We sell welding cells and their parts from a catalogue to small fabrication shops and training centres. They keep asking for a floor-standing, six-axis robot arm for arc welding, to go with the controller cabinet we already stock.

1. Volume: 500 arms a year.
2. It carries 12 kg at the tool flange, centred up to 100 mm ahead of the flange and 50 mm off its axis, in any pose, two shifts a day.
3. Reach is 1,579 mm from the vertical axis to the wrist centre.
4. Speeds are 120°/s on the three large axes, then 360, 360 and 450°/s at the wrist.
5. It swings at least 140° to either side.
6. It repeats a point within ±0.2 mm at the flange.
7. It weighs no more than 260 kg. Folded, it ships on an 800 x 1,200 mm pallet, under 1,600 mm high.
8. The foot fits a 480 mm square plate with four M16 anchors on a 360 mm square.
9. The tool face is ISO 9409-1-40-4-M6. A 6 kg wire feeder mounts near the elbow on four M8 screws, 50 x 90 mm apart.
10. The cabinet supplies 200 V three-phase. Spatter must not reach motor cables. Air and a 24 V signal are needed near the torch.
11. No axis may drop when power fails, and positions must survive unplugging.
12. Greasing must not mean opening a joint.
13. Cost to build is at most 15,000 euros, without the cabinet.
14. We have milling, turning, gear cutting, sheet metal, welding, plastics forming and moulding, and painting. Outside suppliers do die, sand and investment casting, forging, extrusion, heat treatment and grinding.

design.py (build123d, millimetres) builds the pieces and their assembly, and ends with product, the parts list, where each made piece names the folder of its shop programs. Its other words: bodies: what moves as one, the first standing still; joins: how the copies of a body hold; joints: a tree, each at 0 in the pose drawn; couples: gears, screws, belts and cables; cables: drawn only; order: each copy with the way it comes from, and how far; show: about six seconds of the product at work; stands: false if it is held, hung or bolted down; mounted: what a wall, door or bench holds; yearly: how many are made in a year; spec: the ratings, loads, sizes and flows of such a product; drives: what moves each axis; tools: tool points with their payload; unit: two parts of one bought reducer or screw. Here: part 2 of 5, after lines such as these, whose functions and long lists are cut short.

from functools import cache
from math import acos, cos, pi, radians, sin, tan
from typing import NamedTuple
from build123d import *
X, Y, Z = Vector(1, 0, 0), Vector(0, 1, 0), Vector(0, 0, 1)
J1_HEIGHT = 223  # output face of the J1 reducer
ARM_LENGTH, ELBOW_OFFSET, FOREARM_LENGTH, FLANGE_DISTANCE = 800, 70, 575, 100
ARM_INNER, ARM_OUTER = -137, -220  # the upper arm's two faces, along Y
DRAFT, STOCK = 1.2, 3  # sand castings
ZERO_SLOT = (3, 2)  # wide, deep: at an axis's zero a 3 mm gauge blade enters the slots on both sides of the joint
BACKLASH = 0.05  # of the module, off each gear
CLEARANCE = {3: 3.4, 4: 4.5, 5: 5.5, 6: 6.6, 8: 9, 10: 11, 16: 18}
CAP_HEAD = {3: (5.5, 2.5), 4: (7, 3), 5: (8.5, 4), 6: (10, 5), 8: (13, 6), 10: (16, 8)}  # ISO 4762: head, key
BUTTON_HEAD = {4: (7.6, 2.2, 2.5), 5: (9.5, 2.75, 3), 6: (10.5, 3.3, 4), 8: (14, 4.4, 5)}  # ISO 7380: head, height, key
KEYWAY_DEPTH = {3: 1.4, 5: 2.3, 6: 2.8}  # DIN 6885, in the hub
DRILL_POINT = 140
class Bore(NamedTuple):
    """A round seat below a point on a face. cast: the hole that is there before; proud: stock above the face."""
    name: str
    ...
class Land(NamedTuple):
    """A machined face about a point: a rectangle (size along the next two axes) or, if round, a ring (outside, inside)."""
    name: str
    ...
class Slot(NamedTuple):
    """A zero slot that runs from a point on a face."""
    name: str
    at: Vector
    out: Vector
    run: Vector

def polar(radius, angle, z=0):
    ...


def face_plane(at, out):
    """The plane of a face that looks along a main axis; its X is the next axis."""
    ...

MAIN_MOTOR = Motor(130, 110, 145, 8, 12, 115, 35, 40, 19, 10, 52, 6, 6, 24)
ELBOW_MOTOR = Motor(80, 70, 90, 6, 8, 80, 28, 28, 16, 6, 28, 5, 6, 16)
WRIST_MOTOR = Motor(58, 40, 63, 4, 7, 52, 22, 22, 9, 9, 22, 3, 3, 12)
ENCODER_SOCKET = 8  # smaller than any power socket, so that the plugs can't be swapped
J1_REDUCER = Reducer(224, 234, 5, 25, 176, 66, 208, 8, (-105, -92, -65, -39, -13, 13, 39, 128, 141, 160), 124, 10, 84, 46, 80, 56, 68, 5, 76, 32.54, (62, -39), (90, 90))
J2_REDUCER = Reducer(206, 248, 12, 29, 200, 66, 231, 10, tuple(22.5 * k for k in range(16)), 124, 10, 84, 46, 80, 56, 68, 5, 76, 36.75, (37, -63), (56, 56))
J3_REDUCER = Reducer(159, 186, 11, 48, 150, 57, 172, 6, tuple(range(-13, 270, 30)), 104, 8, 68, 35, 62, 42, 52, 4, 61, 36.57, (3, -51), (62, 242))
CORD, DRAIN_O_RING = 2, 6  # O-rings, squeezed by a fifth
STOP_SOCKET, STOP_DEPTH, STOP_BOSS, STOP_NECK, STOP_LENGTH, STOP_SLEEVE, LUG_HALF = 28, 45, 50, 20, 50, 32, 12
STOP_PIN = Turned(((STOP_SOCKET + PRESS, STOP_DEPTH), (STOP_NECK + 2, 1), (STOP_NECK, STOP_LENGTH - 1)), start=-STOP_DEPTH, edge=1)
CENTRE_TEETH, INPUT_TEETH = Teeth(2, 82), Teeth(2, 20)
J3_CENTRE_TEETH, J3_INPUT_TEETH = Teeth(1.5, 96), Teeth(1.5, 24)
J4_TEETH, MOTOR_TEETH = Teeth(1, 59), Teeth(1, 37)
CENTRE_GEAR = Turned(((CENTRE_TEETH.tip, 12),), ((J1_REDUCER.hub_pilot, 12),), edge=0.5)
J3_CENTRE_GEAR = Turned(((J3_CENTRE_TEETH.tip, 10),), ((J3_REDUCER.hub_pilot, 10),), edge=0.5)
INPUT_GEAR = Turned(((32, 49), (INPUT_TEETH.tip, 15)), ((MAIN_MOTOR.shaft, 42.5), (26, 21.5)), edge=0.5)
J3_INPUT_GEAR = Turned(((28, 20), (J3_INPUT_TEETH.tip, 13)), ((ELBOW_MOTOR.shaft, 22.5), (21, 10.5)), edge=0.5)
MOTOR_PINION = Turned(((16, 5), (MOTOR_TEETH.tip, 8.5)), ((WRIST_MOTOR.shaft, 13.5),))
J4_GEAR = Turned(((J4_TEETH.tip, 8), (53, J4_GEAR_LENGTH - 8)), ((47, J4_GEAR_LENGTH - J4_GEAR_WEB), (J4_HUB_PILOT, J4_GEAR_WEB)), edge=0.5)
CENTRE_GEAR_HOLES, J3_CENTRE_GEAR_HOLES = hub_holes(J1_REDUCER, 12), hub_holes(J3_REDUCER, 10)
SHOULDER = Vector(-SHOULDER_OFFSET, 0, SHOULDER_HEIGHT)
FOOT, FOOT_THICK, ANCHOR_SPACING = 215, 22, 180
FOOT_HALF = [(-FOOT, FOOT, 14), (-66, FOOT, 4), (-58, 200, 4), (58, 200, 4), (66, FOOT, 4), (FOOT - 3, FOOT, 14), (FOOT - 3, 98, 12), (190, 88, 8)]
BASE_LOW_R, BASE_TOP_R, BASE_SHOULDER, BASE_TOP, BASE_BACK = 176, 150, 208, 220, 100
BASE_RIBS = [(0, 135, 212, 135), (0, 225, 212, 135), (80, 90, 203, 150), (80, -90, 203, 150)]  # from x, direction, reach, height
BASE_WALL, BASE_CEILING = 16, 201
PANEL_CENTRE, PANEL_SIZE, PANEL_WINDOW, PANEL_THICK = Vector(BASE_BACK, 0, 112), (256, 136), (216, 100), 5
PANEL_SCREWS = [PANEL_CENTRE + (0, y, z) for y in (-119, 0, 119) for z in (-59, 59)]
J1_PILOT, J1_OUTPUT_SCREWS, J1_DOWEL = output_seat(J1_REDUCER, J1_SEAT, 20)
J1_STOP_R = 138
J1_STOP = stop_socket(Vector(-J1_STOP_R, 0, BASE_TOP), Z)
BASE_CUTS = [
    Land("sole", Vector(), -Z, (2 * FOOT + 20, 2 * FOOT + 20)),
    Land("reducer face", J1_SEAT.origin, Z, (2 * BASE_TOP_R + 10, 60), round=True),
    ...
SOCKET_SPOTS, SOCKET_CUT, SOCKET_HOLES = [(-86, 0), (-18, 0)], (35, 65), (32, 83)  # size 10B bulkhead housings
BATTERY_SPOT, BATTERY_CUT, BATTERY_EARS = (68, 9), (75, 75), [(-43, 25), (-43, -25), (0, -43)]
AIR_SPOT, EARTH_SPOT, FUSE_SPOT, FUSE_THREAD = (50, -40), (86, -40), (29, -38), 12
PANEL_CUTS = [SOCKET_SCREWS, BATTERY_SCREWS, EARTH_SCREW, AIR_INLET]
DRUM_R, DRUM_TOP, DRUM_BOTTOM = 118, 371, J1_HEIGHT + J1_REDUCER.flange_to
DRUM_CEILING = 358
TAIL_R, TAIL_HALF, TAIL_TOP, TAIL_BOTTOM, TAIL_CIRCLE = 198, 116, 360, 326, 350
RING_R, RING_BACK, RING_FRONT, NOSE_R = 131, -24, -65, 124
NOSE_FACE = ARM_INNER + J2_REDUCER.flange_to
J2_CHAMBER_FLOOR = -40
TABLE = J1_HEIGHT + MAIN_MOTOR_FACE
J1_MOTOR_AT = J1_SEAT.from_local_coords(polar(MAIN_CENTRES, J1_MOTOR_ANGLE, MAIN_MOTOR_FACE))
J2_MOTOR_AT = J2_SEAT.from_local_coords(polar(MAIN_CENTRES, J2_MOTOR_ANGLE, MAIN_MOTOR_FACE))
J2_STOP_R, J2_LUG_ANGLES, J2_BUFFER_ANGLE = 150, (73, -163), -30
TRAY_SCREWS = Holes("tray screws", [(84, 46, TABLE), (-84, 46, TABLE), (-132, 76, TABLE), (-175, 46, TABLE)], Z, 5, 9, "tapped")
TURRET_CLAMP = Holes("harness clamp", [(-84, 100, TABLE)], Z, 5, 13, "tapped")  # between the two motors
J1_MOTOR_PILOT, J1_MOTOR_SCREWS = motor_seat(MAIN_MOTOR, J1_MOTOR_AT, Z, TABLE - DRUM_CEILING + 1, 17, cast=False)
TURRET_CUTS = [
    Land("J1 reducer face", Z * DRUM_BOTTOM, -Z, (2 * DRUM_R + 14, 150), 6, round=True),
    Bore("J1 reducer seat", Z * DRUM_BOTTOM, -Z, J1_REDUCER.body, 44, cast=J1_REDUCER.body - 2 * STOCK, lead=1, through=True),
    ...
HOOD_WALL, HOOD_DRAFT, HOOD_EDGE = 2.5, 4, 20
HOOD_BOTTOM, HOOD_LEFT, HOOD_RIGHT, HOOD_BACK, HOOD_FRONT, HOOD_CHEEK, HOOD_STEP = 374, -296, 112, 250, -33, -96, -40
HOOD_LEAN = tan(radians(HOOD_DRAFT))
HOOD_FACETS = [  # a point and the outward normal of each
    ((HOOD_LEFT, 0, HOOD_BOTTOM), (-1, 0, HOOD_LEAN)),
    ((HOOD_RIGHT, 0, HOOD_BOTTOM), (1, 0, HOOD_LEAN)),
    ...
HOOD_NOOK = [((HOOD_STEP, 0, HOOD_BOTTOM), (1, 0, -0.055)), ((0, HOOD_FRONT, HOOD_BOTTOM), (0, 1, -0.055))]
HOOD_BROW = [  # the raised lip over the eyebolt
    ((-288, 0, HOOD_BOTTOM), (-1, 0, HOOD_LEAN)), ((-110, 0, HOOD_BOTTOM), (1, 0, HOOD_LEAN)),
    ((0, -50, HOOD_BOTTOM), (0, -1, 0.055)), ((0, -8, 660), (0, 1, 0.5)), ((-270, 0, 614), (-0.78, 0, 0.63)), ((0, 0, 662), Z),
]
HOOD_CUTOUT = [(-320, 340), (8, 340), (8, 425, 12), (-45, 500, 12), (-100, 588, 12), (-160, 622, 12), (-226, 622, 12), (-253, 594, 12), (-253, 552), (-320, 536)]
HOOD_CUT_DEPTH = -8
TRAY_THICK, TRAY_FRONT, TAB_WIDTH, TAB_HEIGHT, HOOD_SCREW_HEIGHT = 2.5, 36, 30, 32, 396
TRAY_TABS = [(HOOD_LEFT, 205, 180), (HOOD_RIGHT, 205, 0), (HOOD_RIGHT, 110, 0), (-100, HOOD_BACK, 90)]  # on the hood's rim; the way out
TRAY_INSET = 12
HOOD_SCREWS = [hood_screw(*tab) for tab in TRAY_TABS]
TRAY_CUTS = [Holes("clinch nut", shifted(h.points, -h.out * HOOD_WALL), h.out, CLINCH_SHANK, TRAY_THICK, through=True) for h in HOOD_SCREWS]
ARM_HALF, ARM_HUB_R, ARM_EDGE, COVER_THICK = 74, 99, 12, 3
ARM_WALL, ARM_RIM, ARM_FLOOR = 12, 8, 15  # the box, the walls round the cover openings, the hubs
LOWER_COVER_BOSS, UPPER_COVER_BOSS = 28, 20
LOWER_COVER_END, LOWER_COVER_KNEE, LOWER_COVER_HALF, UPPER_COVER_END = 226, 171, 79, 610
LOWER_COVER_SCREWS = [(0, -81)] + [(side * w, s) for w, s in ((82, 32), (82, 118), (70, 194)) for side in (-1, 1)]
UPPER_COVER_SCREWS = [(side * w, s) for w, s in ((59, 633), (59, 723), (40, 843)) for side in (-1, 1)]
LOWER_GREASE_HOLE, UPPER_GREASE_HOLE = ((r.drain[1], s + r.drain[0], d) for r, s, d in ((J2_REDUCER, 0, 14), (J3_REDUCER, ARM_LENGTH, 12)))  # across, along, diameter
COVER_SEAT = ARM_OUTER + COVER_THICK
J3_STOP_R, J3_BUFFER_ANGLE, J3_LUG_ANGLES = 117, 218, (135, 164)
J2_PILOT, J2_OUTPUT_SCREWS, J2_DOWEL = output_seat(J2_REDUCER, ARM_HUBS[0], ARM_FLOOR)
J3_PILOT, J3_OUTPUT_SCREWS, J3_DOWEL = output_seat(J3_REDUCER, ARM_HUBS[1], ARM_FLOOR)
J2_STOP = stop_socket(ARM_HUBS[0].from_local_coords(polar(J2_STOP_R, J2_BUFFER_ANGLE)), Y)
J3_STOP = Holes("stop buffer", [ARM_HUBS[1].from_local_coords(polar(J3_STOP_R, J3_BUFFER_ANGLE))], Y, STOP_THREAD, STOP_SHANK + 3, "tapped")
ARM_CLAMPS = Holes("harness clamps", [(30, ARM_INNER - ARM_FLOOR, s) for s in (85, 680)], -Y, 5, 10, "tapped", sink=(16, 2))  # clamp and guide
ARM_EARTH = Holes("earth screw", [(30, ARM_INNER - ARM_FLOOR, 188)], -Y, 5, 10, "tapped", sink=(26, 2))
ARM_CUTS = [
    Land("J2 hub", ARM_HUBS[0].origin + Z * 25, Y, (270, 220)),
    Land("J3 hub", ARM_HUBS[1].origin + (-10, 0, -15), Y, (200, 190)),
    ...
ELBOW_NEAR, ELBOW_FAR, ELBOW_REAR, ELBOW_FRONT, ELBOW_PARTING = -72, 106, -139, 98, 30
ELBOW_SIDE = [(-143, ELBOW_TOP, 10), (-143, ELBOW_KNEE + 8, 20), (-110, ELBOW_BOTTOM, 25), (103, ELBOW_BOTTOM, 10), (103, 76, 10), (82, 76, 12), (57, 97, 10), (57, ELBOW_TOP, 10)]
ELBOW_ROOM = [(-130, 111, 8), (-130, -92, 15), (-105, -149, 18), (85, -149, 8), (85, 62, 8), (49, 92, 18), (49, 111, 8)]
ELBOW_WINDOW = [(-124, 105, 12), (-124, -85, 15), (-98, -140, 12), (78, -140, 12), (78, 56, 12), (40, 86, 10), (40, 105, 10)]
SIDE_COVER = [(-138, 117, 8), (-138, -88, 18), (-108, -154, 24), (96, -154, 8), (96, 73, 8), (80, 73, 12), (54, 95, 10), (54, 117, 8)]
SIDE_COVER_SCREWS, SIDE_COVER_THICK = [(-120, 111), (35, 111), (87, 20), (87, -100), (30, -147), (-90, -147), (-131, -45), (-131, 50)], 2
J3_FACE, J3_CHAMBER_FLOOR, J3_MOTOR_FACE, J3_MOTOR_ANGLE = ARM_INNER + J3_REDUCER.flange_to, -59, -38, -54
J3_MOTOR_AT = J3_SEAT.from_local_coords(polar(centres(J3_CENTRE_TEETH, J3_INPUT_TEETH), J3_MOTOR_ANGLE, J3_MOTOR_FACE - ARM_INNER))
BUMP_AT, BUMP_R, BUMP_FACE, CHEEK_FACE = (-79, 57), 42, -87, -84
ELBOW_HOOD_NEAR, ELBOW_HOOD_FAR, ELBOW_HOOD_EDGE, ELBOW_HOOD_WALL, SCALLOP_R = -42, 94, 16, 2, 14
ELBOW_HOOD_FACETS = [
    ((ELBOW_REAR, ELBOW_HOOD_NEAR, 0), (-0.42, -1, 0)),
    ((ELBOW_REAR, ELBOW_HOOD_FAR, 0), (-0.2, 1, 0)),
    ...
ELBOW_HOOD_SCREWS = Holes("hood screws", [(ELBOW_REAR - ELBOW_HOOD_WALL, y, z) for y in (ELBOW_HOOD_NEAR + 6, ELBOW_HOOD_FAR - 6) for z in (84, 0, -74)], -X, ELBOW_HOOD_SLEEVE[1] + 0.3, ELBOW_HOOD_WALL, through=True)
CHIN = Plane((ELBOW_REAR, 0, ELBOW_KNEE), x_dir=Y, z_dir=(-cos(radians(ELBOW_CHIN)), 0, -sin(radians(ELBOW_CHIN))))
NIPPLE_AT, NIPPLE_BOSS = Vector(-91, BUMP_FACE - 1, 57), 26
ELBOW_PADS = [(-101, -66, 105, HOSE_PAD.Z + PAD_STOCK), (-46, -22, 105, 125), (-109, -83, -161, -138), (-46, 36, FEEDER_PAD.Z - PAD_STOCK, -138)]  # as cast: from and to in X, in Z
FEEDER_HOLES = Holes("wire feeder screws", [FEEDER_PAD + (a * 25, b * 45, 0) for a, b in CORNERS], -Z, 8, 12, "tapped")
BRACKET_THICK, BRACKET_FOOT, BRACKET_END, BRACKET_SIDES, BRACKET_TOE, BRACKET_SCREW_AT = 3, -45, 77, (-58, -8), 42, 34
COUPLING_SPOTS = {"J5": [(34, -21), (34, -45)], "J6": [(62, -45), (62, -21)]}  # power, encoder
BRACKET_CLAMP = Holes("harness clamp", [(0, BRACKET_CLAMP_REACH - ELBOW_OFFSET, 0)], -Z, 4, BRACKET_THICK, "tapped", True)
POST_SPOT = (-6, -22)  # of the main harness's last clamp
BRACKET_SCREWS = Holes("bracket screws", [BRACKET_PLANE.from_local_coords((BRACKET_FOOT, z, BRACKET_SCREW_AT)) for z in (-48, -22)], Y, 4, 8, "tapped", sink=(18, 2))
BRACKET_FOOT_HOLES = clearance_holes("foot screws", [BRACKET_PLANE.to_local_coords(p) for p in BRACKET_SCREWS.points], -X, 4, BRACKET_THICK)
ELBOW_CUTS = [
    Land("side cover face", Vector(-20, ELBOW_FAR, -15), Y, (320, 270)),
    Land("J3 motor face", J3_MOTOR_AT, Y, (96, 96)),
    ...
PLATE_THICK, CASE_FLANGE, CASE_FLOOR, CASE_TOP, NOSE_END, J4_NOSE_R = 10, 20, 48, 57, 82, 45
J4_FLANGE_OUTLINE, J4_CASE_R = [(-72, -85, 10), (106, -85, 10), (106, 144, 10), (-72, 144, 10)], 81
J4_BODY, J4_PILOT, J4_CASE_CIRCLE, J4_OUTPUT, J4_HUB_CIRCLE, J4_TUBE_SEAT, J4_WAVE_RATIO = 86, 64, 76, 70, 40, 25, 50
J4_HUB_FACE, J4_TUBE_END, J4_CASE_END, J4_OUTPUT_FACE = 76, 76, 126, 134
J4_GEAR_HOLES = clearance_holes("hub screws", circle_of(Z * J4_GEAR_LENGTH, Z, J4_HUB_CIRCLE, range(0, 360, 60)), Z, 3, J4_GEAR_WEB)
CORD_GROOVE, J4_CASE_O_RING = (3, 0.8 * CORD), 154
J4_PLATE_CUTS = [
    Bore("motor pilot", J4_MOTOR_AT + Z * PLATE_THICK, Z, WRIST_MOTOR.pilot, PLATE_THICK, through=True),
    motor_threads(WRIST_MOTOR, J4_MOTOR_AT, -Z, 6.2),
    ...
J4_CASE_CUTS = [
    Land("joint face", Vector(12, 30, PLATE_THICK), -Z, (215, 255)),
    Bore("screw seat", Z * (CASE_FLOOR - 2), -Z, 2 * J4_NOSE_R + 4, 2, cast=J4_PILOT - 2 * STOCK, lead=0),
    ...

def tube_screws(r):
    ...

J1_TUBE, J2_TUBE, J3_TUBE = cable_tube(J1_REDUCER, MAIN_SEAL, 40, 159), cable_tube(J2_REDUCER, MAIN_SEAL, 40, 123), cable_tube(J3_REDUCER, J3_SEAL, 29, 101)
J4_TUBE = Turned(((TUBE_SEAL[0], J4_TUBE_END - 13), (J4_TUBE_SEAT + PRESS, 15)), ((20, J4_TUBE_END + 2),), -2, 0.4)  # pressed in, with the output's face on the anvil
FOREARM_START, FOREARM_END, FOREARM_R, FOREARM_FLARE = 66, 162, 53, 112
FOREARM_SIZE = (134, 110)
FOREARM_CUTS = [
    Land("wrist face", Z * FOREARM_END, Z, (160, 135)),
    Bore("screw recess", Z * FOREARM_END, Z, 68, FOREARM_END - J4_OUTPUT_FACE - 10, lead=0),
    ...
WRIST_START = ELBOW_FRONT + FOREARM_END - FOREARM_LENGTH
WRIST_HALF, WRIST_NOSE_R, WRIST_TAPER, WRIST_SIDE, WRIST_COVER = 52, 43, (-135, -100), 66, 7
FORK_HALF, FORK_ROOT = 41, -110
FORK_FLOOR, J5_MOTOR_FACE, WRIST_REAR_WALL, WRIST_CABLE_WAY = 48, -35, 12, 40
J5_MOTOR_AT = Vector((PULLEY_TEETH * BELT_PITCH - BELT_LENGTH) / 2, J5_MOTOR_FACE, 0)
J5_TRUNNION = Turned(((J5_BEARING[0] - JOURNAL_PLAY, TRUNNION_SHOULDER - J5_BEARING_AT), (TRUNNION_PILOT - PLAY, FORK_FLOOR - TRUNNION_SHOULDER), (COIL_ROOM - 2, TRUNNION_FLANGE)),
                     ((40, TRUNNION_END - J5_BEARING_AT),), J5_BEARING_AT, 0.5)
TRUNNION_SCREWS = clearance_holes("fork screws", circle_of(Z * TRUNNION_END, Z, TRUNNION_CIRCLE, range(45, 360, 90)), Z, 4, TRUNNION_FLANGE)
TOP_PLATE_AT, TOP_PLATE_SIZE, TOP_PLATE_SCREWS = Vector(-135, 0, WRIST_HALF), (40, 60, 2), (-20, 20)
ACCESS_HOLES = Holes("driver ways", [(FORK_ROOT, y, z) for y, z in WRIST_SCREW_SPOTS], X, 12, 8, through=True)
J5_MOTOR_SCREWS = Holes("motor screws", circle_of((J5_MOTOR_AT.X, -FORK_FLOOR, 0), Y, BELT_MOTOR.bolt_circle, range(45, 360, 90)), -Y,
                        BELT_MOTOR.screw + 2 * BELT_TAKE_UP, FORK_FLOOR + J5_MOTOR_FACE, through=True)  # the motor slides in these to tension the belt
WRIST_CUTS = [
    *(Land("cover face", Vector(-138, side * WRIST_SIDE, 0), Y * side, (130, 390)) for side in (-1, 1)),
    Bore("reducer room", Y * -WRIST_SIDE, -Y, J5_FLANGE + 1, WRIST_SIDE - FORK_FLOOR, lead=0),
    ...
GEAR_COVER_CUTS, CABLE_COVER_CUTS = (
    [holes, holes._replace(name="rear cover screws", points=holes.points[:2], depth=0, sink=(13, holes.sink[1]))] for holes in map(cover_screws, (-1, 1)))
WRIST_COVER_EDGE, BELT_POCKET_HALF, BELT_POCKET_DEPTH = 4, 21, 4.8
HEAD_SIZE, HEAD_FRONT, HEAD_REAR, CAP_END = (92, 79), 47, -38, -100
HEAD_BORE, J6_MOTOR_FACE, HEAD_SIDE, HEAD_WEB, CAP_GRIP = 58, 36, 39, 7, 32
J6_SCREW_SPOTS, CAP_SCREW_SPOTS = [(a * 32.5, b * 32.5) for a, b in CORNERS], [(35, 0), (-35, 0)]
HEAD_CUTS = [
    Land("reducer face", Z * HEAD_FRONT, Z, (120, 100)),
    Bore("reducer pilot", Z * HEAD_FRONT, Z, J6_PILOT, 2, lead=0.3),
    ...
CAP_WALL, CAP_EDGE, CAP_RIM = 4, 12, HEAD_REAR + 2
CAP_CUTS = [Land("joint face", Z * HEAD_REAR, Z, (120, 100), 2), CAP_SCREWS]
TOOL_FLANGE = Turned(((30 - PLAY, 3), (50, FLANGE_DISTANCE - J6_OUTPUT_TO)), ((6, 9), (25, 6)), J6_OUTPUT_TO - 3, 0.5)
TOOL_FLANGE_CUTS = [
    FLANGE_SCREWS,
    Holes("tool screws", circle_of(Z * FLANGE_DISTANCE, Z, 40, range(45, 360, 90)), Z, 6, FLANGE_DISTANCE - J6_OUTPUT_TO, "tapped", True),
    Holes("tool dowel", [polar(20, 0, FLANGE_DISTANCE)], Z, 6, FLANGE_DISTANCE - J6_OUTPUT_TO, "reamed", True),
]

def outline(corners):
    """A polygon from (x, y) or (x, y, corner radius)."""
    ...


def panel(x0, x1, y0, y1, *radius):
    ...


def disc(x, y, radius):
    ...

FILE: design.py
def oblong(between, wide):
    with BuildSketch() as sketch:
        SlotCenterToCenter(between, wide)
    return sketch.sketch


def merged(*sketches, blend=0):
    """Several outlines as one, with the corners where they cross rounded."""
    with BuildSketch() as sketch:
        add(sketches[0])
        for other in sketches[1:]:
            add(other)
        if blend:
            before = [Vector(v) for s in sketches for v in s.vertices()]
            fillet([v for v in sketch.vertices() if all((Vector(v) - b).length > 0.01 for b in before)], blend)
    return sketch.sketch


def side_plane(y):
    """Sketches on it are drawn in X and Z; it looks toward -Y."""
    return Plane.XZ.offset(-y)


def prism(plane, sketch, length, edge=0):
    """A straight extrusion, with the edges of both ends rounded."""
    with BuildPart() as part:
        extrude(plane * sketch, length, dir=plane.z_dir)
        if edge:
            fillet(part.faces().filter_by(plane).edges(), edge)
    return part.part


def drafted(plane, sketch, ahead, behind=0, edge=0, draft=DRAFT):
    """A body that narrows by the draft to both sides of its parting plane."""
    halves = []
    for length, flip in ((ahead, False), (behind, True)):
        if length:
            with BuildPart() as half:
                extrude(sketch, length, taper=draft)
                if edge:
                    fillet(half.faces().sort_by(Axis.Z)[-1].edges(), edge)
            halves.append(plane * (half.part.mirror(Plane.XY) if flip else half.part))
    with BuildPart() as part:
        add(halves)
    return part.part


def revolved(profile, plane=Plane.XY):
    """A profile of (radius, height) turned about the plane's normal."""
    with BuildPart() as part:
        revolve(Plane.XZ * outline(profile), Axis.Z)
    return plane * part.part


def rod(at, way, diameter, length):
    return Solid.make_cylinder(diameter / 2, length, face_plane(at, way))


def faceted(facets, inset=0):
    """The room behind a set of planes."""
    with BuildPart() as part:
        Box(1800, 1800, 1800)
        for point, normal in facets:
            split(bisect_by=Plane(point, z_dir=normal).offset(-inset), keep=Keep.BOTTOM)
    return part.part


def cutters(cut):
    """What one machined feature takes away."""
    if isinstance(cut, Land):
        plane, (a, b) = face_plane(cut.at, cut.out), cut.size
        if cut.round:
            return [revolved([(b / 2, 0), (a / 2, 0), (a / 2, cut.stock + 1), (b / 2, cut.stock + 1)], plane)]
        return [prism(plane, panel(-a / 2, a / 2, -b / 2, b / 2, cut.corner), cut.stock + 1)]
    if isinstance(cut, Slot):
        wide, deep = ZERO_SLOT
        plane = Plane(cut.at + cut.run / 2 - cut.out * deep, x_dir=cut.run, z_dir=cut.out)
        return [prism(plane, oblong(cut.run.length, wide), deep + 1)]
    if isinstance(cut, Bore):
        r = cut.d / 2
        mouth = [(r, -cut.lead), (r + cut.lead + cut.proud, cut.proud)] if cut.lead else [(r, cut.proud)]
        return [revolved([(0, -cut.depth), (r, -cut.depth), *mouth, (0, cut.proud)], face_plane(cut.at, cut.out))]
    r, (drill, drilled) = cut.d / 2, cut.drill
    if cut.through:
        profile = [(0, -cut.depth), (r, -cut.depth), (r, 0)] if cut.depth else [(0, 0)]
    else:
        step = [(drill / 2, -cut.depth), (r, -cut.depth)] if drill < cut.d else []
        profile = [(0, -drilled - drill / 2 / tan(radians(DRILL_POINT / 2))), (drill / 2, -drilled), *step, (r, 0)]
    profile += [(cut.sink[0] / 2, 0), (cut.sink[0] / 2, cut.sink[1] + 1), (0, cut.sink[1] + 1)] if cut.sink else [(0, 0)]
    hole = revolved(profile)
    return [face_plane(p, cut.out) * hole for p in cut.points]


def add_blended(shape, radius):
    """Adds a rib, pad or boss to the casting that is being built, with a fillet where the two meet."""
    add(shape)
    fillet(edges(Select.NEW), radius)


def machine(cuts):
    """Cuts faces, seats and holes into the piece that is being built."""
    if cuts:
        add([solid for cut in cuts for solid in cutters(cut)], mode=Mode.SUBTRACT)


def contour(steps, start, edge, inside=False):
    """(radius, z) along stepped diameters, with every outside corner chamfered."""
    into, points, z = (1 if inside else -1), [], start
    for k, (d, length) in enumerate(steps):
        r = d / 2
        drops = [(steps[j][0] - d) * into / 2 if j in range(len(steps)) else r for j in (k - 1, k + 1)]
        a, b = (edge if drop > edge + 0.25 else max(drop, 0) for drop in drops)  # a low step is all chamfer
        points += [(r + into * a, z), (r, z + a), (r, z + length - b), (r + into * b, z + length)]
        z += length
    return list(dict.fromkeys((round(r, 6), round(z, 6)) for r, z in points))


def turned(t):
    outside = contour(t.outside, t.start, t.edge)
    inside = contour(t.inside, t.start, t.edge, True) or [(0, outside[0][1]), (0, outside[-1][1])]
    return revolved(outside + inside[::-1])


def tooth_outline(teeth):
    """Involute teeth, 20 degrees, the first one on +X."""
    m, pressure = teeth.module, radians(20)
    pitch, tip = m * teeth.count / 2, teeth.tip / 2 + 0.1
    base, root = pitch * cos(pressure), pitch - 1.25 * m
    foot, step = max(base, root), 360 / teeth.count

    def half_angle(r):
        a = acos(base / r)
        return ((pi / 2 - BACKLASH) * m / (2 * pitch) + tan(pressure) - pressure - tan(a) + a) * 180 / pi

    with BuildSketch() as sketch:
        edges = []
        for centre in (k * step for k in range(teeth.count)):
            for side in (-1, 1):
                edges.append(Edge.make_three_point_arc(*(polar(r, centre + side * half_angle(r)) for r in (foot, pitch, tip))))
                if foot > root:
                    edges.append(Edge.make_line(*(polar(r, centre + side * half_angle(foot)) for r in (root, foot))))
            edges.append(Edge.make_line(polar(tip, centre - half_angle(tip)), polar(tip, centre + half_angle(tip))))
            edges.append(Edge.make_line(polar(root, centre + half_angle(foot)), polar(root, centre + step - half_angle(foot))))
        add(Face(Wire(edges)))
    return sketch.sketch


def tooth_span(blank, teeth):
    """From where to where along a blank its teeth run."""
    k = [d for d, _ in blank.outside].index(teeth.tip)
    start = blank.start + sum(length for _, length in blank.outside[:k])
    return start, start + blank.outside[k][1]


def cut_teeth(blank, teeth):
    start, end = tooth_span(blank, teeth)
    gaps = Face(Wire.make_circle(teeth.tip / 2 + 2), [tooth_outline(teeth).wire()])
    extrude(Plane.XY.offset(start) * gaps, end - start, dir=Z, mode=Mode.SUBTRACT)


def cut_keyway(bore, key):
    extrude(panel(0, bore / 2 + KEYWAY_DEPTH[key], -key / 2, key / 2), 100, both=True, mode=Mode.SUBTRACT)


# ================================================================ base
def base_section(radius, back, z, corner):
    """Round in front, with straight sides to a flat back."""
    with BuildSketch(Plane.XY.offset(z)) as sketch:
        with BuildLine():
            Polyline((0, -radius), (back, -radius), (back, radius), (0, radius))
            ThreePointArc((0, radius), (-radius, 0), (0, -radius))
        make_face()
        fillet(sketch.vertices().group_by(Axis.X)[-1], corner)
    return sketch.sketch


@cache
def base_body():
    with BuildPart() as body:
        foot = outline(FOOT_HALF + [(x, -y, r) for x, y, r in reversed(FOOT_HALF)])
        add(drafted(Plane.XY.offset(-STOCK), foot, FOOT_THICK + STOCK, edge=2.5, draft=2))
        loft([base_section(BASE_LOW_R, BASE_BACK + 7, FOOT_THICK, 8), base_section(BASE_TOP_R + 3, BASE_BACK + 2, BASE_SHOULDER, 8)])
        for x, way, toe, high in BASE_RIBS:
            rib = Plane((x, 0, 0), x_dir=polar(1, way))
            loft([rib.offset(10) * panel(140, toe, -10, 10, 7), rib.offset(high) * panel(135, BASE_TOP_R + 3, -8, 8, 7)])
            fillet(body.edges(Select.NEW).filter_by(lambda e: e.center().Z > FOOT_THICK + 1), 8)
        fillet(body.faces().filter_by(Plane.XY).filter_by_position(Axis.Z, FOOT_THICK - 0.1, FOOT_THICK + 0.1)[0].inner_wires()[0].edges(), 6)
        add(drafted(Plane.XY.offset(BASE_CEILING - 3), disc(0, 0, BASE_TOP_R + 1), J1_HEIGHT + STOCK - BASE_CEILING + 3))
        add(drafted(Plane.XY.offset(60), disc(-J1_STOP_R, 0, STOP_BOSS / 2 + 4), J1_HEIGHT - 60))  # boss of the stop pin
    return body.part


@cache
def base_room():
    with BuildPart() as room:
        loft([base_section(BASE_LOW_R + 3 - BASE_WALL, BASE_BACK - 14, -STOCK, 14), base_section(BASE_TOP_R + 3 - BASE_WALL, BASE_BACK - 14, BASE_CEILING, 14)])
        fillet(room.faces().sort_by(Axis.Z)[-1].edges(), 8)
        add(rod(J1_STOP.at, -Z, STOP_BOSS, STOP_DEPTH + 8), mode=Mode.SUBTRACT)
        add(rod(Z * (BASE_CEILING - 5), Z, J1_PILOT.cast, 40))
        w, h = PANEL_WINDOW
        add(prism(face_plane(PANEL_CENTRE - X * 20, X), panel(-w / 2, w / 2, -h / 2, h / 2, 6), 35))
    return room.part


def make_base():
    with BuildPart() as base:
        add(base_body())
        add(base_room(), mode=Mode.SUBTRACT)
        machine(BASE_CUTS)
    return base.part


def connector_panel_blank():
    with BuildSketch() as blank:
        RectangleRounded(*PANEL_SIZE, 10)
        with Locations(*[(p.Y, p.Z - PANEL_CENTRE.Z) for p in PANEL_SCREWS]):
            Circle(CLEARANCE[5] / 2, mode=Mode.SUBTRACT)
        with Locations(*SOCKET_SPOTS):
            RectangleRounded(*SOCKET_CUT, 2, mode=Mode.SUBTRACT)
        with Locations(BATTERY_SPOT):
            RectangleRounded(*BATTERY_CUT, 10, mode=Mode.SUBTRACT)
        with Locations(FUSE_SPOT):
            Circle(FUSE_THREAD / 2 + 0.25, mode=Mode.SUBTRACT)
    return blank.sketch


def make_connector_panel():
    with BuildPart() as plate:
        extrude(connector_panel_blank(), PANEL_THICK)
        machine(PANEL_CUTS)
    return plate.part


# ================================================================ turret
@cache
def turret_body():
    parting, (sx, _, sz), (mx, my, mz) = side_plane(0), SHOULDER, J2_MOTOR_AT

    def slab(plan, bottom, top):
        """A plan view between two faces that are drafted from the parting."""
        return prism(Plane.XY.offset(bottom - 5), plan, top - bottom + 10) & drafted(parting, panel(-260, 260, bottom, top), 180, 180)

    with BuildPart() as body:
        add(slab(disc(0, 0, DRUM_R), DRUM_BOTTOM - 6, DRUM_TOP))
        with BuildSketch(mode=Mode.PRIVATE) as tail:
            Circle(TAIL_R)
            add(panel(0, 2 * TAIL_R, -TAIL_HALF, TAIL_HALF), mode=Mode.INTERSECT)
            fillet(tail.vertices().filter_by(lambda v: v.X > 1 and abs(v.Y) > 1), 22)
        add(slab(tail.sketch, TAIL_BOTTOM, TAIL_TOP))
        fillet(body.edges(Select.NEW).filter_by(lambda e: e.length > 100), 4)
        # J1 motor pedestal, its table and the gusset under the shoulder
        add(slab(panel(-62, 62, 0, 164, 50), 283, DRUM_TOP - 1))
        add(slab(outline([(-200, 0), (96, 0), (96, 60), (71, 90, 20), (71, 173, 16), (-71, 173, 16), (-71, 125, 20), (-200, 55, 15)]), TABLE - 26, TABLE + 6))
        add(slab(outline([(-215, -30), (-60, -30), (-60, 95), (-215, 0)]), 290, 306))
        add(drafted(parting, outline([(110, 252), (J1_STOP_R + 10, 252, 4), (J1_STOP_R + 10, 290, 20), (176, 334), (110, 334)]), LUG_HALF, LUG_HALF))  # J1 stop lug
        # shoulder ring and its web to the drum
        back = side_plane(RING_BACK)
        add(drafted(back, disc(sx, sz, RING_R), RING_BACK - RING_FRONT, edge=2.5))
        add(drafted(back, outline([(sx, sz - RING_R + 3), (-60, 272), (-60, 366), (sx, sz)]), RING_BACK - RING_FRONT - 4))
        add(drafted(side_plane(RING_FRONT + 5), disc(sx, sz, NOSE_R + 1), RING_FRONT + 5 - NOSE_FACE + STOCK))
        for angle in J2_LUG_ANGLES:
            lug = Pos(sx, sz) * Rot(0, 0, 90 - angle) * panel(110, J2_STOP_R + 12, -12, 12, 8)
            add(drafted(back, lug, RING_BACK - NOSE_FACE - 4))
        # J2 motor pedestal, and the pinion's bulge that carries the eyebolt
        add(drafted(parting, panel(mx - 68, mx + 68, mz - 67, mz + 68, 14), 34, my + STOCK))
        add(drafted(back, outline([(sx - 34, sz + 90), (mx + 38, sz + 90), (mx + 38, sz + 138, 6), (sx, sz + 138, 6), (sx, sz + 178, 6), (sx - 34, sz + 178, 6)]), 52, edge=4))
    return body.part


@cache
def turret_rooms():
    """The two gear chambers."""
    with BuildPart() as swivel:
        seat, wide = J1_REDUCER.body / 2 - STOCK, J1_REDUCER.body / 2 + 3
        add(revolved([(0, DRUM_BOTTOM - 8), (seat, DRUM_BOTTOM - 8), (seat, DRUM_BOTTOM + 38), (wide, DRUM_BOTTOM + 44), (wide, DRUM_CEILING, 6), (22, DRUM_CEILING), (22, TABLE + 8), (0, TABLE + 8)]))
        add(prism(Plane.XY.offset(294), disc(J1_MOTOR_AT.X, J1_MOTOR_AT.Y, 52), DRUM_CEILING - 294))
        add([rod(p, -Z, 22, 25) for p in J1_MOTOR_SCREWS.points], mode=Mode.SUBTRACT)  # bosses keep the screw holes blind
    with BuildPart() as shoulder:
        seat = J2_REDUCER.body / 2 - STOCK
        add(revolved([(0, NOSE_FACE - 5), (seat, NOSE_FACE - 5), (seat, J2_CHAMBER_FLOOR, 6), (22, J2_CHAMBER_FLOOR), (22, RING_BACK + 2), (0, RING_BACK + 2)], face_plane(SHOULDER, Y)))
        add(revolved([(0, -68), (26, -68, 3), (26, -24), (52, -24, 6), (52, J2_MOTOR_AT.Y + 5), (0, J2_MOTOR_AT.Y + 5)], face_plane((J2_MOTOR_AT.X, 0, J2_MOTOR_AT.Z), Y)))
    return swivel.part, shoulder.part


def make_turret():
    with BuildPart() as turret:
        add(turret_body())
        add(list(turret_rooms()), mode=Mode.SUBTRACT)
        machine(TURRET_CUTS)
    return turret.part


@cache
def shoulder_hood_form(inset, bottom):
    with BuildPart() as form:
        add(faceted([*HOOD_FACETS, ((0, 0, bottom - inset), -Z)], inset))
        add(faceted(HOOD_NOOK, -inset), mode=Mode.SUBTRACT)
        nook = form.edges().sort_by_distance((HOOD_STEP + 10, HOOD_FRONT + 10, 550))[0]
        fillet(nook, 8 + inset)
        rim = form.faces().sort_by(Axis.Z)[0].edges()
        blend = form.faces().filter_by(GeomType.CYLINDER)[0].edges().filter_by(GeomType.LINE)
        fillet([e for e in form.edges() if e not in rim and e not in blend], HOOD_EDGE - inset)
        with BuildPart():
            add(faceted([*HOOD_BROW, ((0, 0, bottom - inset), -Z)], inset))
            fillet(edges().filter_by(lambda e: e.center().Z > bottom), 9 - inset)
        if not inset:
            fillet(form.edges(Select.NEW).filter_by(lambda e: e.center().Z > bottom + 1), 2.2)
    return form.part


def make_shoulder_hood():
    with BuildPart() as hood:
        add(shoulder_hood_form(0, HOOD_BOTTOM))
        add(shoulder_hood_form(HOOD_WALL, HOOD_BOTTOM - 15), mode=Mode.SUBTRACT)
        extrude(side_plane(HOOD_CUT_DEPTH) * outline(HOOD_CUTOUT), 100, mode=Mode.SUBTRACT)
        machine(HOOD_SCREWS)
    return hood.part


def tray_floor():
    with BuildSketch() as floor:
        add(panel(HOOD_LEFT + TRAY_INSET, HOOD_RIGHT - TRAY_INSET, TRAY_FRONT, HOOD_BACK - TRAY_INSET, 10))
        half = MAIN_MOTOR.frame / 2 + 4
        add(panel(-half, half, 0, J1_MOTOR_AT.Y + half, 8), mode=Mode.SUBTRACT)
        with Locations(*[p[:2] for p in TRAY_SCREWS.points + TURRET_CLAMP.points]):
            Circle(CLEARANCE[5] / 2, mode=Mode.SUBTRACT)
    return floor.sketch


def tab_bend_start():
    """How far inside the hood's rim each tab begins to bend; the inner radius is one thickness."""
    return (TABLE + 2 * TRAY_THICK - HOOD_BOTTOM) * HOOD_LEAN + (HOOD_WALL + 2 * TRAY_THICK) / cos(radians(HOOD_DRAFT))


def make_hood_tray():
    t, centre = TRAY_THICK, Vector(-tab_bend_start(), 2 * TRAY_THICK)
    with BuildPart() as tray:
        extrude(Plane.XY.offset(TABLE) * tray_floor(), t)
        for x, y, way in TRAY_TABS:
            with BuildSketch(Plane((x, y, TABLE), x_dir=polar(1, way), z_dir=polar(1, way - 90))):
                with BuildLine():
                    inner, outer = CenterArc(centre, t, -90, 90 + HOOD_DRAFT), CenterArc(centre, 2 * t, -90, 90 + HOOD_DRAFT)
                    up = polar(TAB_HEIGHT, 90 + HOOD_DRAFT)
                    Polyline(inner @ 1, inner @ 1 + up, outer @ 1 + up, outer @ 1)
                    Polyline(inner @ 0, (-TRAY_INSET, t), (-TRAY_INSET, 0), outer @ 0)
                make_face()
            extrude(amount=TAB_WIDTH / 2, both=True)
        machine(TRAY_CUTS)
    return tray.part


# ================================================================ upper arm
def arm_end(radius, centre, corners):
    """A half round about a joint, continued by corners (half width, place along the arm) on both sides."""
    way = -1 if corners[0][1] > centre else 1
    with BuildSketch() as sketch:
        with BuildLine():
            side = [(-way * w, s) for w, s in [(radius, centre), *corners]]
            Polyline(*side, *[(-w, s) for w, s in reversed(side)])
            ThreePointArc((way * radius, centre), (0, centre + way * radius), side[0])
        make_face()
    return sketch.sketch


def arm_windows():
    """The openings under the two covers, between the bosses of their screws."""
    windows = []
    for shape, screws, boss, grease in (
        (arm_end(ARM_HUB_R - ARM_RIM, 0, [(ARM_HUB_R - ARM_RIM, LOWER_COVER_KNEE - 2), (LOWER_COVER_HALF - 4, LOWER_COVER_END - 13)]), LOWER_COVER_SCREWS, LOWER_COVER_BOSS, LOWER_GREASE_HOLE),
        (arm_end(ARM_HALF - ARM_RIM, ARM_LENGTH, [(ARM_HALF - ARM_RIM, UPPER_COVER_END + 16)]), UPPER_COVER_SCREWS, UPPER_COVER_BOSS, UPPER_GREASE_HOLE),
    ):
        with BuildSketch() as window:
            add(shape)
            with Locations(*screws):
                Circle(boss / 2, mode=Mode.SUBTRACT)
            with Locations(grease[:2]):
                Circle(grease[2] / 2)
        windows.append((shape, window.sketch))
    return windows


@cache
def arm_body():
    parting = side_plane(ARM_INNER - 1)
    deep = ARM_INNER - 1 - ARM_OUTER
    grow = deep * tan(radians(DRAFT))
    flank = (ARM_HUB_R - LOWER_COVER_HALF) / (LOWER_COVER_END - LOWER_COVER_KNEE)
    hub, half = ARM_HUB_R + grow, ARM_HALF + grow
    with BuildPart() as body:
        add(drafted(parting, panel(0.5 - half, half - 0.5, 150, 700), deep))
        fillet(body.edges().group_by(Axis.Y)[0].filter_by(Axis.Z), ARM_EDGE)
        add(drafted(parting, arm_end(hub, 0, [(hub, LOWER_COVER_KNEE), (hub - 110 * flank, LOWER_COVER_KNEE + 110)]), deep))
        add(drafted(parting, arm_end(half, ARM_LENGTH, [(half, UPPER_COVER_END), (half - 15, UPPER_COVER_END - 45)]), deep))
        # the swelling that carries the J3 stop buffer
        loft([parting * outline([(-60, 640), (-74, 640), (-89, 690, 12), (-89, 724, 8), (-74, 740), (-60, 740)]),
              side_plane(COVER_SEAT + 2) * outline([(-60, 655), (-70, 655), (-77, 685, 12), (-77, 705, 8), (-70, 725), (-60, 725)])], ruled=True)
        pads = [disc(0, 0, ARM_HUB_R - 1), disc(0, ARM_LENGTH, ARM_HALF), disc(J2_STOP.at.X, J2_STOP.at.Z, STOP_BOSS / 2 - 1)] + [disc(p.X, p.Z, 16) for p in J3_STOP.points]
        add([drafted(parting, pad, 0, 1 + STOCK, draft=5) for pad in pads])
    return body.part


@cache
def arm_room():
    floor, roof = ARM_INNER - 1 - ARM_WALL, ARM_OUTER + ARM_WALL
    with BuildPart() as room:
        add(prism(Plane.XY.offset(205), panel(ARM_WALL + 1 - ARM_HALF, ARM_HALF - ARM_WALL - 1, roof, floor, 7), 417))
        add(prism(Plane.XY.offset(620), panel(-46, 46, roof, floor, 7), 10))
        for whole, window in arm_windows():
            add(prism(side_plane(floor), whole, floor - COVER_SEAT - 24))
            add(prism(side_plane(floor), window, floor - ARM_OUTER))
        (x, _, earth), (_, _, clamp) = ARM_EARTH.points[0], ARM_CLAMPS.points[1]
        ribs = [panel(x - 12, x + 12, start - 12, end + 12, 10) for start, end in ((0, earth), (clamp, ARM_LENGTH))]  # for clamps and earth screw, fed from the hubs
        pads = [merged(disc(0, 0, 84), ribs[0], blend=5), merged(disc(0, ARM_LENGTH, ARM_HALF), ribs[1], blend=5)]
        add([prism(side_plane(ARM_INNER), pad, ARM_FLOOR + 2) for pad in pads], mode=Mode.SUBTRACT)
        add([rod(J2_STOP.at, -Y, STOP_BOSS, STOP_DEPTH + 14), rod(J3_STOP.points[0], -Y, 36, 34)], mode=Mode.SUBTRACT)
        add([rod(pilot.at + Y * STOCK, -Y, pilot.cast, 30) for pilot in (J2_PILOT, J3_PILOT)])
    return room.part


def make_upper_arm():
    with BuildPart() as arm:
        add(arm_body())
        add(arm_room(), mode=Mode.SUBTRACT)
        machine(ARM_CUTS)
    return arm.part


def arm_cover(shape, screws, screw, grease):
    with BuildPart() as cover:
        with BuildSketch():
            add(shape)
            with Locations(*screws):
                Circle(CLEARANCE[screw] / 2, mode=Mode.SUBTRACT)
            with Locations(grease[:2]):
                Circle(grease[2] / 2, mode=Mode.SUBTRACT)
        extrude(amount=COVER_THICK)
    return cover.part


def make_lower_arm_cover():
    return arm_cover(arm_end(ARM_HUB_R - 0.5, 0, [(ARM_HUB_R - 0.5, LOWER_COVER_KNEE), (LOWER_COVER_HALF, LOWER_COVER_END - 1)]), LOWER_COVER_SCREWS, 8, LOWER_GREASE_HOLE)


def make_upper_arm_cover():
    return arm_cover(arm_end(ARM_HALF - 0.5, ARM_LENGTH, [(ARM_HALF - 0.5, UPPER_COVER_END + 1)]), UPPER_COVER_SCREWS, 6, UPPER_GREASE_HOLE)

# ================================================================ elbow
def j3_stop_block(radius):
    first, last = J3_LUG_ANGLES
    with BuildSketch() as block:
        with BuildLine(mode=Mode.PRIVATE):
            middle = CenterArc((0, 0), radius, 90 - last, last - first)
        SlotArc(middle, 2 * LUG_HALF)
    return block.sketch


@cache
def elbow_body():
    parting, side = side_plane(ELBOW_PARTING), side_plane(ELBOW_NEAR + 8)
    near, far = ELBOW_PARTING - ELBOW_NEAR, ELBOW_FAR + STOCK - ELBOW_PARTING
    with BuildPart() as body:
        add(drafted(parting, outline(ELBOW_SIDE), near, edge=6))
        add(drafted(parting, outline(ELBOW_SIDE), 0, far))
        # reducer boss and the bulge over the J3 pinion, both flared into the side
        add(revolved([(0, 66), (101, 66), (100, 73), (95, 76, 5), (94, STOCK - J3_FACE), (0, STOCK - J3_FACE)], face_plane((0, 0, 0), -Y)))
        add(revolved([(0, 66), (BUMP_R + 10, 66), (BUMP_R + 9, 71), (BUMP_R, 75, 6), (BUMP_R - 3, -BUMP_FACE, 5), (0, -BUMP_FACE)], face_plane((BUMP_AT[0], 0, BUMP_AT[1]), -Y)))
        add(drafted(side_plane(BUMP_FACE + 2), disc(NIPPLE_AT.X, NIPPLE_AT.Z, NIPPLE_BOSS / 2 + 1), 4.5, edge=1.5, draft=15))
        # faceted cheek along the rear edge
        loft([side * outline([(-140.5, 48), (-140.5, -80), (-111.5, -146), (-70, -146), (-90, -75), (-104, 30)]),
              side_plane(CHEEK_FACE) * outline([(-139.5, 5), (-139.5, -79), (-114.5, -136), (-106, -136), (-125, -76), (-135, 3)])], ruled=True)
        # equipment pads on the top and below
        for x0, x1, z0, z1 in ELBOW_PADS:
            add_blended(drafted(parting, panel(x0, x1, z0, z1, 8), near - 2, 30, edge=3), 4)
        # the J3 stop is one curved block, struck on either end and webbed to the reducer boss
        add_blended(drafted(side, j3_stop_block(J3_STOP_R), 56, edge=2), 2.5)
        add(drafted(side, j3_stop_block(J3_STOP_R - 15), 22))
    return body.part


@cache
def elbow_room():
    mx, _, mz = J3_MOTOR_AT
    floor, flange = ELBOW_NEAR + 7, ELBOW_FAR - 14
    with BuildPart() as room:
        add(prism(side_plane(flange), outline(ELBOW_ROOM), flange - floor, edge=4))
        add(revolved([(0, floor - 1), (84, floor - 1), (83, -51, 5), (33, -51), (30, -46), (0, -46)], face_plane((0, 0, 0), Y)), mode=Mode.SUBTRACT)
        add(prism(side_plane(J3_MOTOR_FACE + STOCK), panel(mx - 42, mx + 42, mz - 42, mz + 42, 12), 31), mode=Mode.SUBTRACT)
        add([rod(p + Y * 2, -Y, 14, 10) for p in BRACKET_SCREWS.points] + [rod(p, Z, 18, 19) for p in FEEDER_HOLES.points], mode=Mode.SUBTRACT)
        add(prism(side_plane(ELBOW_FAR + STOCK), outline(ELBOW_WINDOW), 22))
        add(prism(Plane.YZ.offset(70), panel(-40, 88, -134, 48, 12), 36))
        add(prism(Plane.YZ.offset(-146), panel(-16, 72, -66, 84, 15), 22))
    with BuildPart() as chamber:
        seat = J3_REDUCER.body / 2 - STOCK
        add(revolved([(0, J3_FACE - STOCK), (seat, J3_FACE - STOCK), (seat, J3_CHAMBER_FLOOR), (16, J3_CHAMBER_FLOOR), (16, -46), (0, -46)], face_plane((0, 0, 0), Y)))
        add(revolved([(0, -80), (23, -80, 2), (23, -50), (32, -47), (32, J3_MOTOR_FACE + STOCK), (0, J3_MOTOR_FACE + STOCK)], face_plane((mx, 0, mz), Y)))
    return room.part, chamber.part


def make_elbow_housing():
    with BuildPart() as housing:
        add(elbow_body())
        add(list(elbow_room()), mode=Mode.SUBTRACT)
        machine(ELBOW_CUTS)
    return housing.part


@cache
def elbow_hood_form(inset):
    with BuildPart() as form:
        add(faceted([*ELBOW_HOOD_FACETS, ((-100 + 2 * inset, 0, 0), X)], inset))
        rim = form.faces().sort_by(Axis.X)[-1].edges()
        fillet([e for e in form.edges() if e not in rim], ELBOW_HOOD_EDGE - inset)
        for x, y, z in ELBOW_HOOD_SCREWS.points:  # a scallop for each screw
            r, way = SCALLOP_R + inset, 1 if y > ELBOW_PARTING else -1
            add(revolved([(0, 0), (r, 0), (r + 2.5, 45), (0, 45)], face_plane((x + inset, y + way * (SCALLOP_R - 5), z), -X)), mode=Mode.SUBTRACT)
        if not inset:
            floor = ELBOW_REAR - ELBOW_HOOD_WALL
            fillet(form.edges().filter_by(GeomType.LINE).filter_by(Axis.Z).filter_by_position(Axis.X, floor - 0.01, floor + 0.01), 3.8)
    return form.part


def elbow_hood_scrap():
    """What is trimmed off the rim, seen from the side: the hood follows the housing's rear face and its chin."""
    chin = CHIN.origin + CHIN.z_dir + CHIN.y_dir * 90
    knee = CHIN.origin + CHIN.z_dir - CHIN.y_dir * (CHIN.z_dir.X / CHIN.y_dir.X)
    return side_plane(0) * outline([(ELBOW_REAR, 150), (knee.X, knee.Z, 12), (chin.X, chin.Z), (-70, chin.Z), (-70, 150)])


def make_elbow_hood():
    with BuildPart() as hood:
        add(elbow_hood_form(0))
        add(elbow_hood_form(ELBOW_HOOD_WALL), mode=Mode.SUBTRACT)
        extrude(elbow_hood_scrap(), 120, both=True, mode=Mode.SUBTRACT)
        machine([ELBOW_HOOD_SCREWS])
    return hood.part


def make_elbow_side_cover():
    with BuildPart() as cover:
        with BuildSketch():
            add(outline(SIDE_COVER))
            with Locations(*SIDE_COVER_SCREWS):
                Circle(CLEARANCE[4] / 2, mode=Mode.SUBTRACT)
        extrude(amount=SIDE_COVER_THICK)
    return cover.part


def bracket_leg():
    with BuildSketch() as leg:
        (low, high), start = BRACKET_SIDES, BRACKET_FOOT + 2 * BRACKET_THICK
        add(outline([(start, low), (BRACKET_END, low, 5), (BRACKET_END, high, 5), (start, high)]))
        for spots in COUPLING_SPOTS.values():
            for spot, size in zip(spots, (WRIST_MOTOR.socket, ENCODER_SOCKET)):
                add(disc(*spot, size / 2 + 0.2), mode=Mode.SUBTRACT)
        add(disc(*POST_SPOT, CLEARANCE[5] / 2), mode=Mode.SUBTRACT)
    return leg.sketch


def make_harness_bracket():
    t, (low, high) = BRACKET_THICK, BRACKET_SIDES
    centre = (BRACKET_FOOT + 2 * t, 2 * t)
    with BuildPart() as bracket:
        extrude(bracket_leg(), t)
        with BuildSketch(side_plane(high)):
            with BuildLine():
                inner, outer = CenterArc(centre, t, 180, 90), CenterArc(centre, 2 * t, 180, 90)
                Polyline(inner @ 0, (BRACKET_FOOT + t, BRACKET_TOE), (BRACKET_FOOT, BRACKET_TOE), outer @ 0)
                Line(inner @ 1, outer @ 1)
            make_face()
        extrude(amount=high - low, dir=-Y)
        machine([BRACKET_FOOT_HOLES, BRACKET_CLAMP])
    return bracket.part


# ================================================================ J4 gear unit and forearm
def j4_flange():
    return merged(outline(J4_FLANGE_OUTLINE), disc(0, 0, J4_CASE_R + 2), blend=15)


def make_j4_motor_plate():
    with BuildPart() as plate:
        extrude(j4_flange(), PLATE_THICK)
        machine(J4_PLATE_CUTS)
    return plate.part


@cache
def j4_case_body():
    start = PLATE_THICK - STOCK
    with BuildPart() as body:
        add(drafted(Plane.XY.offset(start), j4_flange(), CASE_FLANGE - start, edge=2))
        add(drafted(Plane.XY.offset(CASE_FLANGE - 3), disc(0, 0, J4_CASE_R - 1), CASE_TOP - CASE_FLANGE + 3, edge=8, draft=2))
        add_blended(revolved([(0, CASE_FLOOR), (54, CASE_FLOOR), (52, CASE_TOP + 6, 3), (J4_NOSE_R, CASE_TOP + 6, 3), (J4_NOSE_R - 0.5, NOSE_END + STOCK), (0, NOSE_END + STOCK)]), 4)
    return body.part


@cache
def j4_case_room():
    start = PLATE_THICK - STOCK
    with BuildPart() as room:
        add(drafted(Plane.XY.offset(start), disc(0, 0, J4_CASE_R - 8), CASE_FLOOR + 1 - start, edge=3, draft=2))
        add(drafted(Plane.XY.offset(CASE_FLOOR + 1), disc(0, 0, J4_NOSE_R), 0, 3, draft=10), mode=Mode.SUBTRACT)
    nose = rod(Z * (CASE_FLOOR - 2), Z, J4_PILOT - 2 * STOCK, NOSE_END + STOCK - CASE_FLOOR + 2)
    return room.part, nose


def make_j4_gear_case():
    with BuildPart() as case:
        add(j4_case_body())
        add(list(j4_case_room()), mode=Mode.SUBTRACT)
        machine(J4_CASE_CUTS)
        wide, deep = CORD_GROOVE
        add(Pos(0, 0, PLATE_THICK) * washer(J4_CASE_O_RING + CORD - wide, J4_CASE_O_RING + CORD + wide, deep), mode=Mode.SUBTRACT)
    return case.part


@cache
def forearm_casting():
    end, (w, h) = FOREARM_END + STOCK, FOREARM_SIZE
    with BuildPart() as body:
        add(revolved([(0, FOREARM_START), (FOREARM_R - 0.5, FOREARM_START), (FOREARM_R + 0.5, FOREARM_FLARE, 30), (82, end - 12), (83, end), (0, end)]))
        add(drafted(Plane.XY.offset(end), panel(-w / 2, w / 2, -h / 2, h / 2, 8), 0, 110), mode=Mode.INTERSECT)
        add(revolved([(0, FOREARM_START), (J4_NOSE_R + 3, FOREARM_START), (J4_NOSE_R + 1, J4_OUTPUT_FACE - 4, 4), (0, J4_OUTPUT_FACE - 4)]), mode=Mode.SUBTRACT)
    return body.part


def make_forearm():
    with BuildPart() as forearm:
        add(forearm_casting())
        machine(FOREARM_CUTS)
    return forearm.part


# ================================================================ wrist
def wrist_outline(start, grow=0):
    half, nose, (wide, narrow) = WRIST_HALF + grow, WRIST_NOSE_R + grow, WRIST_TAPER
    with BuildSketch() as sketch:
        with BuildLine():
            Polyline((0, nose), (narrow, nose), (wide, half), (start, half), (start, -half), (wide, -half), (narrow, -nose), (0, -nose))
            ThreePointArc((0, -nose), (nose, 0), (0, nose))
        make_face()
        fillet(sketch.vertices().filter_by_position(Axis.X, wide - 1, narrow + 1), 40)
        fillet(sketch.vertices().group_by(Axis.X)[0], 2.5 if grow else 6)
    return sketch.sketch


@cache
def wrist_body():
    side = WRIST_SIDE + STOCK
    with BuildPart() as body:
        add(drafted(side_plane(0), wrist_outline(WRIST_START - 4, 1.5), side, side))
        for pocket, deep in ((panel(-290, -212, -32, 32, 10), 25), (panel(-150, 0, -21, 21, 16), 18), (panel(-112, 32, -33, 33, 30), 18)):
            add(drafted(side_plane(-side), pocket, 0, deep, edge=3, draft=3), mode=Mode.SUBTRACT)
        add(drafted(side_plane(side), panel(-160, 34, -34, 34, 30), side - FORK_FLOOR - 2, edge=3, draft=3), mode=Mode.SUBTRACT)  # cable channel
    return body.part


@cache
def wrist_rooms():
    """The motor room with its window, and the gap of the fork."""
    rear, front = WRIST_START + WRIST_REAR_WALL, FORK_ROOT - ACCESS_HOLES.depth
    with BuildPart() as room:
        add(prism(side_plane(50), panel(rear, front, -45, 45, 3), 51 - J5_MOTOR_FACE))
        add(prism(side_plane(J5_MOTOR_FACE + 2), panel(J5_MOTOR_AT.X - 32, J5_MOTOR_AT.X + 32, -32, 32, 6), 4), mode=Mode.SUBTRACT)
        window = merged(panel(rear + 12, front - 4, -35, 35, 8), *(disc(p.X, p.Z, 15.5) for p in J5_MOTOR_SCREWS.points))
        add(prism(side_plane(WRIST_SIDE + STOCK), window, 22))
    return room.part, prism(Plane.XY.offset(-60), panel(FORK_ROOT, 60, -FORK_HALF, FORK_HALF, 4), 120)


def make_wrist_housing():
    with BuildPart() as housing:
        add(wrist_body())
        add(list(wrist_rooms()), mode=Mode.SUBTRACT)
        machine(WRIST_CUTS)
    return housing.part


def wrist_cover(side, cuts):
    with BuildPart() as cover:
        extrude(side_plane(side * WRIST_SIDE) * wrist_outline(WRIST_START + 3), WRIST_COVER, dir=Y * side)
        fillet(cover.faces().sort_by(Axis((0, 0, 0), Y * side))[-1].edges(), WRIST_COVER_EDGE)
        machine(cuts)
    return cover.part


def belt_pocket():
    return side_plane(-WRIST_SIDE) * panel(J5_MOTOR_AT.X - BELT_POCKET_HALF, BELT_POCKET_HALF, -BELT_POCKET_HALF, BELT_POCKET_HALF, 15)


def make_wrist_gear_cover():
    """A dust cover over the belt: it carries no bearing and holds no grease."""
    with BuildPart() as cover:
        add(wrist_cover(-1, GEAR_COVER_CUTS))
        extrude(belt_pocket(), BELT_POCKET_DEPTH, dir=-Y, mode=Mode.SUBTRACT)
    return cover.part


def make_wrist_cable_cover():
    return wrist_cover(1, CABLE_COVER_CUTS)


def head_body():
    w, h = HEAD_SIZE
    return drafted(Plane.XY, panel(-w / 2, w / 2, -h / 2, h / 2, 9), HEAD_FRONT + STOCK, STOCK - HEAD_REAR)


def head_room():
    return drafted(Plane.XY.offset(HEAD_REAR - STOCK), disc(0, 0, HEAD_BORE / 2 - 2), J6_MOTOR_FACE - HEAD_REAR, edge=3)


def make_wrist_head():
    with BuildPart() as head:
        add(head_body())
        add(head_room(), mode=Mode.SUBTRACT)
        machine(HEAD_CUTS)
    return head.part


def cap_section(inset):
    w, h = (size / 2 - 0.5 - inset for size in HEAD_SIZE)
    return panel(-w, w, -h, h, CAP_EDGE + 2 - inset)


def cap_body():
    return drafted(Plane.XY.offset(CAP_RIM), cap_section(0), 0, CAP_RIM - CAP_END, edge=CAP_EDGE)


def cap_room():
    rim = Plane.XY.offset(CAP_RIM)
    with BuildPart() as room:
        add(drafted(rim, cap_section(CAP_WALL), 0, CAP_RIM - CAP_END - CAP_WALL, edge=CAP_EDGE - CAP_WALL))
        for x, _ in CAP_SCREW_SPOTS:
            add(drafted(rim, panel(0.8 * x, 1.5 * x, -6.5, 6.5, 6), 0, CAP_RIM - CAP_END, draft=-0.5), mode=Mode.SUBTRACT)
    return room.part


def make_wrist_cap():
    with BuildPart() as cap:
        add(cap_body())
        add(cap_room(), mode=Mode.SUBTRACT)
        machine(CAP_CUTS)
    return cap.part


def make_wear_plate():
    """Keeps the torch hose off the wrist housing."""
    length, width, thick = TOP_PLATE_SIZE
    with BuildPart() as plate:
        with BuildSketch():
            RectangleRounded(length, width, 4)
            with Locations(*[(0, y) for y in TOP_PLATE_SCREWS]):
                Circle(CLEARANCE[4] / 2, mode=Mode.SUBTRACT)
        extrude(amount=thick)
    return plate.part


# ================================================================ turned pieces and gears
def round_piece(blank, teeth=None, cuts=(), key=0):
    with BuildPart() as piece:
        add(turned(blank))
        machine(cuts)
        if key:
            cut_keyway(blank.inside[0][0], key)
        if teeth:
            cut_teeth(blank, teeth)
    return piece.part


def make_centre_gear():
    return round_piece(CENTRE_GEAR, CENTRE_TEETH, [CENTRE_GEAR_HOLES])


def make_input_gear():
    return round_piece(INPUT_GEAR, INPUT_TEETH, key=MAIN_MOTOR.key)


def make_j3_centre_gear():
    return round_piece(J3_CENTRE_GEAR, J3_CENTRE_TEETH, [J3_CENTRE_GEAR_HOLES])


def make_j3_input_gear():
    return round_piece(J3_INPUT_GEAR, J3_INPUT_TEETH, key=ELBOW_MOTOR.key)


def make_motor_pinion():
    return round_piece(MOTOR_PINION, MOTOR_TEETH, key=WRIST_MOTOR.key)


def make_j4_gear():
    return round_piece(J4_GEAR, J4_TEETH, [J4_GEAR_HOLES])


def make_j5_trunnion():
    return round_piece(J5_TRUNNION, cuts=[TRUNNION_SCREWS])


def make_stop_pin():
    return round_piece(STOP_PIN)


def make_tool_flange():
    return round_piece(TOOL_FLANGE, cuts=TOOL_FLANGE_CUTS)


def make_j1_cable_tube():
    return round_piece(J1_TUBE, cuts=[tube_screws(J1_REDUCER)])


def make_j2_cable_tube():
    return round_piece(J2_TUBE, cuts=[tube_screws(J2_REDUCER)])


def make_j3_cable_tube():
    return round_piece(J3_TUBE, cuts=[tube_screws(J3_REDUCER)])


def make_j4_cable_tube():
    return round_piece(J4_TUBE)


# ================================================================ bought parts
def hexagon(across_flats):
    with BuildSketch() as sketch:
        RegularPolygon(across_flats / 2, 6, major_radius=False)
    return sketch.sketch


def shank(d, length):
    return [(0, -length), (0.4 * d, -length), (d / 2, 0.1 * d - length), (d / 2, 0)]


@cache
def cap_screw(d, length):
    head, key = CAP_HEAD[d]
    with BuildPart() as screw:
        add(revolved([*shank(d, length), (head / 2, 0), (head / 2, 0.9 * d), (0.45 * head, d), (0, d)]))
        extrude(Plane.XY.offset(d) * hexagon(key), -0.55 * d, mode=Mode.SUBTRACT)
    return screw.part


@cache
def button_screw(d, length):
    head, high, key = BUTTON_HEAD[d]
    with BuildPart() as screw:
        with BuildSketch(Plane.XZ):
            with BuildLine():
                Polyline((0.62 * key, high), (0, high), *shank(d, length), (head / 2, 0), (head / 2, 0.15 * high))
                RadiusArc((0.62 * key, high), (head / 2, 0.15 * high), 0.55 * head)
            make_face()
        revolve(axis=Axis.Z)
        extrude(Plane.XY.offset(high) * hexagon(key), -0.6 * high, mode=Mode.SUBTRACT)
    return screw.part


def set_screw(d, length):
    with BuildPart() as screw:
        add(revolved([*shank(d, length), (0, 0)]))
        extrude(hexagon(d / 2), -d / 2, mode=Mode.SUBTRACT)
    return screw.part


def washer(bore, outside, thick):
    return revolved([(bore / 2, 0), (outside / 2, 0), (outside / 2, thick), (bore / 2, thick)])


def flanged_sleeve(bore, body, flange, thick, length):
    return revolved([(bore / 2, -length), (body / 2, -length), (body / 2, 0), (flange / 2, 0), (flange / 2, thick), (bore / 2, thick)])
